Owners and fitters of boats, forklifts and inverter systems need to protect the main battery cable. They want a single-use ANL bolt-down strip fuse, rated 500 A, that bridges two studs in an existing fuse block. It must pass starting surges, open before a sustained fault overheats the cable, and keep flash and hot metal inside. Someone looking at the front must be able to tell that it has blown without removing it.

It is changed on a dead circuit in cramped, damp, sometimes salty places. A dropped nut is easily lost, so both nuts must stay on their studs. The block's studs, seats and nuts are given. Cables or a busbar carry heat away from the seats. About 100,000 fuses are needed a year.

| Need | Target or limit |
|---|---|
| Continuous current | 500 A, seats at 60 °C |
| Overload to carry | 750 A for 1 h |
| Must open | within 60 s at 1,200 A |
| Surge | 0.1 to 2 s to open at 2,000 A |
| Breaking capacity, as set for this fuse class | 2.7 kA at 80 V DC; no flame or metal outside |
| Heat given off at 500 A | 45 W at most |
| Gap between live ends after opening | 10 mm at least |
| Overall size | 90 x 25 x 9 mm at most |
| Studs | M8 or 5/16 in, 60 to 62 mm apart |
| Nuts | 16 mm washers, 11 to 14 N m |
| Seats | level; inner edges 38 mm apart at least, centred between the studs |
| Room at the seats | 5 mm free below; 6 mm between seat and washer with the nut backed off |

## Design

**What the fuse has to survive**

Three cases set the design: an hour at 750 A without opening, certain opening at 1,200 A, and an arc at 80 V DC in a body under 9 mm thick. Clamping is milder. 14 N m on an M8 stud gives about 14 / (0.2 x 0.008) = 8.8 kN.

**Getting on and off the studs**

1. **One fork and one hook.** Round holes would mean taking the nuts off. Two sideways slots of 8.8 mm on 8 mm studs take up only 0.8 mm of spacing error, and the block has 1 mm either way. So one blade has a slot open lengthwise, which absorbs the spacing, and the other has a slot open sideways, which fixes the fuse's place.

2. **The fork runs 1 mm past its stud.** The slots' end centres are 29.5 and 30.5 mm from the middle. The hook moves on an arc, so its stud comes nearer the fork while it enters. With both at 30.5 mm, the hook would only swing onto studs about 60.7 mm apart or more. The extra 1 mm brings this down to about 59.7 mm.

3. **Lift, then swing.** The body hangs 3.5 mm below the blades, between the seats. The fuse is lifted over the seats and swung about 15°. That needs 3.5 + 1.2 = 4.7 mm under the washers, and 6 mm is available.

4. **Blades 19.5 x 1.2 mm.** They reach past the 16 mm washer on both sides. The least contact is at the fork with studs 62 mm apart, about 83 mm² with the stud off centre in the hook's slot. 8.8 kN on it gives about 105 MPa, well below the yield of half-hard copper.

**The neck: carry 750 A, melt by 1,200 A**

5. **One piece of copper.** A separate element soldered between two blades could use a metal that melts sooner. But two joints of only 0.01 mΩ each would add 5 W at 500 A, and both would have to survive the overload. One stamping has no joint between the seats. Silver plating keeps the clamped contacts low in resistance in damp air.

6. **Neck 2.8 x 1.2 x 13 mm.** The length sets the most that the open gap can be. Cold, the neck has 0.067 mΩ. Roots and blades add an estimated 0.04, for about 0.106 mΩ in all. For copper cooled only at its ends, current ≈ (85 mV / resistance) x arccos(seat temperature / neck temperature), in kelvin and radians. Here 85 mV / 0.106 mΩ = 800 A, so:
   - at 500 A the neck runs at about 135 °C;
   - at 750 A it runs at about 290 °C;
   - it melts at about 1,060 A, or nearer 1,020 A because hot copper conducts heat less well.

   A 2 mm neck would reach about 590 °C at 750 A. A 4 mm neck would not melt until about 1,250 A.

7. **No fast section.** At 2,000 A the neck carries 595 A/mm². Copper reaches its melting point at about 80,000 A²s/mm⁴, so in 0.23 s. The heat of melting brings that to roughly 0.3 s. A plain strip is slow enough for surges.

**A chamber that shows the break and holds the arc**

8. **Air, with a window.** A sand-filled ceramic body would quench the arc better, but the filler would hide the neck. I use an air chamber with a 12 x 8 mm window and accept that breaking has to be proved by test.

9. **A stack of flat plates.** Two spacers clasp the copper between two covers. A moulded thermoplastic shell would need fewer pieces, but the copper touching the body is estimated at 145 °C at 750 A, where many such plastics creep under clamping. As the neck nears melting, that copper reaches about 420 °C: by resistance it lies 0.78 of the way from the neck's middle to the seat, and 1,358 x cos(0.78 x arccos(333 / 1,358)) is about 695 K. GPO-3 glass laminate, of class 155, would have only 10 K to spare at 750 A and would scorch above it. So the plates are rigid mica board, bonded with silicone and good for about 500 °C. It splits more easily between its layers, so the breaking tests must prove the plates too.

10. **Chamber 20 x 9 x 3 mm.** It reaches 3.5 mm past each end of the neck, so the plates stay off the hot middle of the roots. Side walls are 3.1 mm from the neck.

11. **Mica above and below.** The neck is only 0.9 mm from the roof and floor, so both are mica. The floor is the back cover itself. The roof is a clear pane, 23 x 12 x 1 mm, which laps the front spacer by 1.5 mm all round. Air heated from 293 to 3,000 K in a closed chamber reaches about 10 bar. Across the 8 mm window that bends the pane to about 0.49 x 1 MPa x (8 / 1)² = 31 MPa. A 0.5 mm pane would reach 125 MPa, too near the roughly 170 MPa of split mica, since copper vapour adds to the pressure.

12. **Pane kept out of the clamping.** The front cover is 2.5 mm thick, with a seat 1.2 mm deep for 1 mm of pane and 0.2 mm of silicone sealant. The eyelets' force passes round it.

13. **Four eyelets through the roots.** They hold the stack and keep each blade in place after the neck has gone. If 10 bar acts over the pane's whole seat (257 mm²), each eyelet takes 64 N, or 31 MPa in its 2.07 mm² wall. Once the neck has gone, no metal joins the two pairs, and their rolled rims are 17.3 mm apart.

**Making 100,000 a year**

- **Fuse link:** progressive die from copper strip, then silver plated on racks, since tumbling would bend the neck. Both sides of the neck are cut at one station so that its width holds. The narrowest web, beside the eyelet holes, is 1.1 mm.
- **Covers and spacers:** routed from nested panels. The front cover's seat and the spacers' pockets go only part way through, which a punch can't cut. Inside corners are round to suit the cutter. The back cover is a plain plate with four holes.
- **Spacers:** one piece serves both sides. Each has pockets 0.6 mm deep, half the copper, and 0.4 mm wider than the blades. The link's roots have 2 mm chamfers to clear the pockets' R2.5 corners.
- **Pane:** a plain oblong with no holes, cut on a steel-rule die.
- **Bought:** nickel-plated brass eyelets, 2.5 x 0.3 x 9.5 mm, for holes of 2.7 mm. The 7.5 mm stack leaves 2 mm of tail to roll.

**Building the stack face down**

1. Stand four eyelets head down in a nest; they guide every layer.
2. Lay on the front cover and bed the pane in its seat.
3. Add the front spacer, pockets up, with sealant on its lands and in its pockets.
4. Add the link, then the rear spacer, coated and pockets down.
5. Add the back cover, with sealant where it meets the spacer.
6. Roll all four tails while the sealant is wet, then let it cure.
7. Measure resistance and gauge the slots; blow samples from each lot.

**Check against the brief**

| Target | Verdict |
|---|---|
| 500 A continuous | to be tested; neck about 135 °C |
| 750 A for 1 h | to be tested; plates and sealant estimated at 145 °C, where the board stands about 500 °C and the sealant 250 °C |
| Open within 60 s at 1,200 A | to be tested; estimated 4 s already at 1,100 A |
| 0.1 to 2 s at 2,000 A | to be tested; about 0.3 s |
| 2.7 kA at 80 V DC, nothing outside | to be tested |
| 45 W at most | to be tested; about 36 W, from 500² x 0.144 mΩ with the copper hot |
| 10 mm gap | to be tested; 13 mm between the roots, reached only if the arc burns the whole neck away |
| 90 x 25 x 9 mm | met: 80.8 x 22.4 x 8.4 mm |
| Studs 60 to 62 mm, nuts kept on | met: from 59.7 mm |
| Washers and torque | met: about 105 MPa at worst, against a yield of about 200 MPa |
| Seats 38 mm apart | met: body 36.5 mm; with the hook's stud centred in its slot, 0.25 mm is left at the tighter end with studs at 60 or 62 mm; the slot's play is 0.4 mm either way, so the fuse may need a nudge to drop in |
| Room below and above the seats | met: 3.5 mm of 5 mm and 4.7 mm of 6 mm used |
| Blown fuse seen from the front | to be tested; the window shows 12 mm of the 13 mm neck, but the arc may darken the mica |
| Damp, salty places | to be tested in salt fog; the link is silver plated, the eyelets nickel plated and the chamber sealed |
| 100,000 a year | to be tested; the processes suit the volume, but their output isn't proved |

The main weakness is the band from 750 to about 1,020 A. There the fuse may not open, while the body heats up at the roots, to an estimated 420 °C near the top. That is the price of a plain copper neck that carries 750 A. A copper neck that opened at 780 A would already glow at 750 A, so it is the body that must stand the heat. Its mica plates do, but the silicone sealant in their pockets passes its 250 °C from about 940 A, so the price is still too high. Before release the pockets need a sealant that stands 420 °C, which has yet to be found and which the model doesn't have, and samples must be run at 1,000 A to show that the body stays shut. Nor is the main cable shown to be safe in this band: the buyer has yet to give its size, from which its temperature at 1,020 A must be worked out. If that is too high, the link needs an element that melts sooner. The unfilled chamber is the other weakness: only breaking tests can show that it holds the arc.

design.py (build123d, millimetres) builds the pieces and their assembly, and ends with product, the parts list, where each made piece names the folder of its shop programs. Its other words: bodies: what moves as one, the first standing still; joins: how the copies of a body hold; order: each copy with the way it comes from, and how far; stands: false if it is held, hung or bolted down; mounted: what a wall, door or bench holds; set: formed after fitting; part_of: the larger machine; yearly: how many are made in a year; spec: the ratings, loads, sizes and flows of such a product; tools: tool points with their payload.

FILE: design.py
"""ANL bolt-down fuse, 500 A: a one-piece copper link in an eyeletted stack of rigid mica board."""
from build123d import *


# Link, of half-hard strip. Slots and blades: strip fuse 61 (ANL), for M8 or 5/16 in studs.
LENGTH = 80.8
BLADE_W = 19.5
LINK_T = 1.2
SLOT_W = 8.8
SLOT_PITCH = 61
SLOT_X = SLOT_PITCH / 2
FORK_RELIEF = 1  # the fork runs on past its stud, so that the hook swings onto studs from 59.7 apart
FORK_X = SLOT_X - FORK_RELIEF
PRONG_R = (BLADE_W - SLOT_W) / 4
FINGER_R = (LENGTH / 2 - SLOT_X - SLOT_W / 2) / 2
HOOK_CORNER_R = 1.5
HOOK_MOUTH_R = 2.5
# The neck sets the rating. Untested, between seats at about 60 C: 0.106 milliohm cold, 36 W and 135 C at 500 A.
# At 750 A, which it must carry for an hour, the plates touch copper of 145 C at most.
# A plain limiter, as its type is: it melts from about 1020 A, in about 4 s at 1100 A and 0.3 s at 2000 A.
NECK_W = 2.8
NECK_L = 13  # between the roots
NECK_R = 1
ROOT_CHAMFER = 2  # clears the round corners of the spacers' pockets

BODY_L = 36.5
BODY_W = 22.4
BODY_R = 0.5
COVER_T = 2  # at the back, where it floors the chamber
FRONT_COVER_T = 2.5  # takes the pane's seat
SPACER_T = 1.5
WINDOW_L = 12
WINDOW_W = 8
CHAMBER_L = 20  # keeps the plates off the hot middle of each root
CHAMBER_W = 9
# Silicone sealant (250 C) on lands, pockets, seat and back cover shuts the chamber and beds link and pane
PLAY = 0.4  # of the link in its pockets and the pane in its seat, filled with sealant
POCKET_W = BLADE_W + PLAY
POCKET_X = (NECK_L - PLAY) / 2
POCKET_R = 2.5
POCKET_DEPTH = LINK_T / 2  # +-0.1: sealant fills what is left, at the lands or at the link

# The clear mica pane roofs the whole chamber
PANE_LAP = 1.5  # on the spacer, all round
PANE_L, PANE_W = CHAMBER_L + 2 * PANE_LAP, CHAMBER_W + 2 * PANE_LAP
PANE_T = 1  # bears a finger's push and about 10 bar
BED = 0.2  # of sealant in the seat, so that the eyelets never press on the pane
SEAT_L, SEAT_W, SEAT_DEPTH = PANE_L + PLAY, PANE_W + PLAY, PANE_T + BED

# Eyelets 2.5 x 0.3 x 9.5: the formed head lies in front, and 2 of tail is rolled over behind
EYELET_PITCH_X = 21.6
EYELET_PITCH_Y = 14.6
EYELET_D = 2.5
EYELET_WALL = 0.3
HEAD_D = 3.4
HEAD_R = 0.25
RIM_D = 4.3  # the roll that this tail gives
HOLE_D = 2.7
BORE_R = EYELET_D / 2 - EYELET_WALL
RIM_H = (RIM_D / 2 - BORE_R) / 2
EYELET_CENTRES = [(i * EYELET_PITCH_X / 2, j * EYELET_PITCH_Y / 2) for i, j in ((-1, -1), (-1, 1), (1, 1), (1, -1))]

# Heights. The fuse lies on the rolled rims of its eyelets.
BODY_T = COVER_T + 2 * SPACER_T + FRONT_COVER_T
BACK_Z = RIM_H
LINK_Z = BACK_Z + COVER_T + SPACER_T - LINK_T / 2
FRONT_Z = BACK_Z + BODY_T - FRONT_COVER_T


def make_fuse_link():
    """Fork blade, neck and hook blade in one."""
    with BuildPart() as link:
        with BuildSketch() as outline:
            Rectangle(LENGTH, BLADE_W)
            # The hook's slot opens sideways, the fork's lengthwise
            SlotCenterPoint((SLOT_X, -BLADE_W / 2), (SLOT_X, 0), SLOT_W, mode=Mode.SUBTRACT)
            SlotCenterPoint((-LENGTH / 2, 0), (-FORK_X, 0), SLOT_W, mode=Mode.SUBTRACT)
            fillet(outline.vertices().group_by(Axis.Y)[-1].sort_by(Axis.X)[-1], HOOK_CORNER_R)
            fillet(outline.vertices().group_by(Axis.Y)[0].sort_by(Axis.X)[1], HOOK_MOUTH_R)
            fillet(outline.vertices().group_by(Axis.Y)[0].sort_by(Axis.X)[-2:], FINGER_R)
            fillet(outline.vertices().group_by(Axis.X)[0], PRONG_R)
            # A notch from each side leaves the neck
            with Locations((0, (BLADE_W + NECK_W) / 2), (0, -(BLADE_W + NECK_W) / 2)):
                RectangleRounded(NECK_L, BLADE_W, NECK_R, mode=Mode.SUBTRACT)
            roots = outline.vertices().filter_by_position(Axis.X, -NECK_L, NECK_L).group_by(Axis.Y)
            chamfer(roots[0] + roots[-1], ROOT_CHAMFER)
            with Locations(*EYELET_CENTRES):
                Circle(HOLE_D / 2, mode=Mode.SUBTRACT)
        extrude(amount=LINK_T)
    return link.part


def plate(thickness):
    """The outline and the four holes that all plates share."""
    with BuildPart() as blank:
        with BuildSketch():
            RectangleRounded(BODY_L, BODY_W, BODY_R)
            with Locations(*EYELET_CENTRES):
                Circle(HOLE_D / 2, mode=Mode.SUBTRACT)
        extrude(amount=thickness)
    return blank.part


def make_back_cover():
    return plate(COVER_T)  # without a second window


def make_spacer():
    """Two lie face to face: their pockets clasp the blades, and their lands meet and wall the arc chamber."""
    with BuildPart() as spacer:
        add(plate(SPACER_T))
        with BuildSketch():
            SlotOverall(CHAMBER_L, CHAMBER_W)
        extrude(amount=SPACER_T, mode=Mode.SUBTRACT)
        with BuildSketch(Plane.XY.offset(SPACER_T)):  # a pocket for each root, open at the plate's end
            with GridLocations(BODY_L + 2 * POCKET_X, 0, 2, 1):
                RectangleRounded(BODY_L, POCKET_W, POCKET_R)
        extrude(amount=-POCKET_DEPTH, mode=Mode.SUBTRACT)
    return spacer.part


def make_front_cover():
    with BuildPart() as cover:
        add(plate(FRONT_COVER_T))
        with BuildSketch():
            SlotOverall(WINDOW_L, WINDOW_W)
        extrude(amount=FRONT_COVER_T, mode=Mode.SUBTRACT)
        with BuildSketch():  # seat of the pane
            SlotOverall(SEAT_L, SEAT_W)
        extrude(amount=SEAT_DEPTH, mode=Mode.SUBTRACT)
    return cover.part


def make_pane():
    with BuildPart() as pane:
        with BuildSketch():
            SlotOverall(PANE_L, PANE_W)
        extrude(amount=PANE_T)
    return pane.part


def make_eyelet():
    """As set: its head on the front cover, its tail rolled over under the back cover."""
    with BuildPart() as eyelet:
        with BuildSketch(Plane.XZ) as section:
            with Locations((BORE_R + RIM_H, 0)):
                Circle(RIM_H)
                Circle(RIM_H - EYELET_WALL, mode=Mode.SUBTRACT)
            split(bisect_by=Plane.XZ, keep=Keep.TOP)
            with Locations((BORE_R, 0)):
                Rectangle(EYELET_WALL, BODY_T, align=Align.MIN)
            with Locations((BORE_R, BODY_T)):
                Rectangle(HEAD_D / 2 - BORE_R, EYELET_WALL, align=Align.MIN)
            fillet(section.vertices().group_by(Axis.Y)[-1], HEAD_R)
        revolve(axis=Axis.Z)
    return eyelet.part


if __name__ == "__main__":
    spacer, pane, eyelet = make_spacer(), make_pane(), make_eyelet()
    assembly = Compound(children=[
        Location((0, 0, BACK_Z)) * make_back_cover(),  # Back cover-1
        Location((0, 0, BACK_Z + COVER_T)) * spacer,  # Spacer-1
        Location((0, 0, LINK_Z)) * make_fuse_link(),  # Fuse link-1
        Location((0, 0, FRONT_Z), (180, 0, 0)) * spacer,  # Spacer-2
        Location((0, 0, FRONT_Z)) * pane,  # Pane-1
        Location((0, 0, FRONT_Z)) * make_front_cover(),  # Front cover-1
        *[Location((x, y, BACK_Z)) * eyelet for x, y in EYELET_CENTRES],  # Eyelet
    ])

eyelets = [f"Eyelet-{n}" for n in range(1, 5)]
board = {"material": "mica sheet", "finish": "#b8a088 plastic"}  # rigid, bonded with silicone
product = {
    "name": "ANL bolt-down fuse 500 A",
    "yearly": 100000,
    "pieces": {
        "Fuse link": {"folder": "fuse_link", "material": "copper ETP", "finish": "silver"},
        "Front cover": {"folder": "front_cover", **board},
        "Spacer": {"folder": "spacer", **board},
        "Back cover": {"folder": "back_cover", **board},
        "Pane": {"folder": "pane", "material": "mica sheet", "finish": "clear brown"},
        "Eyelet": {"bought": "eyelet 2.5 x 0.3 x 9.5, head 3.4, nickel-plated brass", "material": "brass C260",
                   "finish": "nickel", "grams": 0.18, "set": True},
    },
    "bodies": {"fuse": []},
    # The eyelets hold the stack; the glue is the sealant
    "joins": [*[[name, "Back cover-1", "stake"] for name in eyelets],
              ["Spacer-1", "Spacer-2", "glue"],
              ["Fuse link-1", "Spacer-1", "glue"], ["Fuse link-1", "Spacer-2", "glue"],
              ["Pane-1", "Front cover-1", "glue"], ["Spacer-1", "Back cover-1", "glue"]],
    # The eyelets stand head down in a nest and pilot each layer; their tails are rolled while the sealant is wet
    "order": [
        {"put": eyelets},
        *[{"put": [name], "from": [0, 0, -1], "travel": 12}
          for name in ("Front cover-1", "Pane-1", "Spacer-2", "Fuse link-1", "Spacer-1", "Back cover-1")],
    ],
    "stands": False,
    "mounted": ["Fuse link-1"],
    "part_of": "battery fuse block",
    "spec": {
        "mates": [["Fuse link-1", "strip fuse 61"]],
        "swap": {"release": "slacken both nuts, and swing the hook 15 degrees toward +y about the fork's stud",
                 "pull": [1, 0, 0], "grip": "Front cover-1", "live": False, "tools": True},
        "volts": 80, "amps": 500, "ka": 2.7, "watts_lost": 36,  # DC; the type's breaking capacity, untested here
        "size": [LENGTH, BODY_W, BACK_Z + BODY_T + EYELET_WALL], "grams": 22,
    },
}
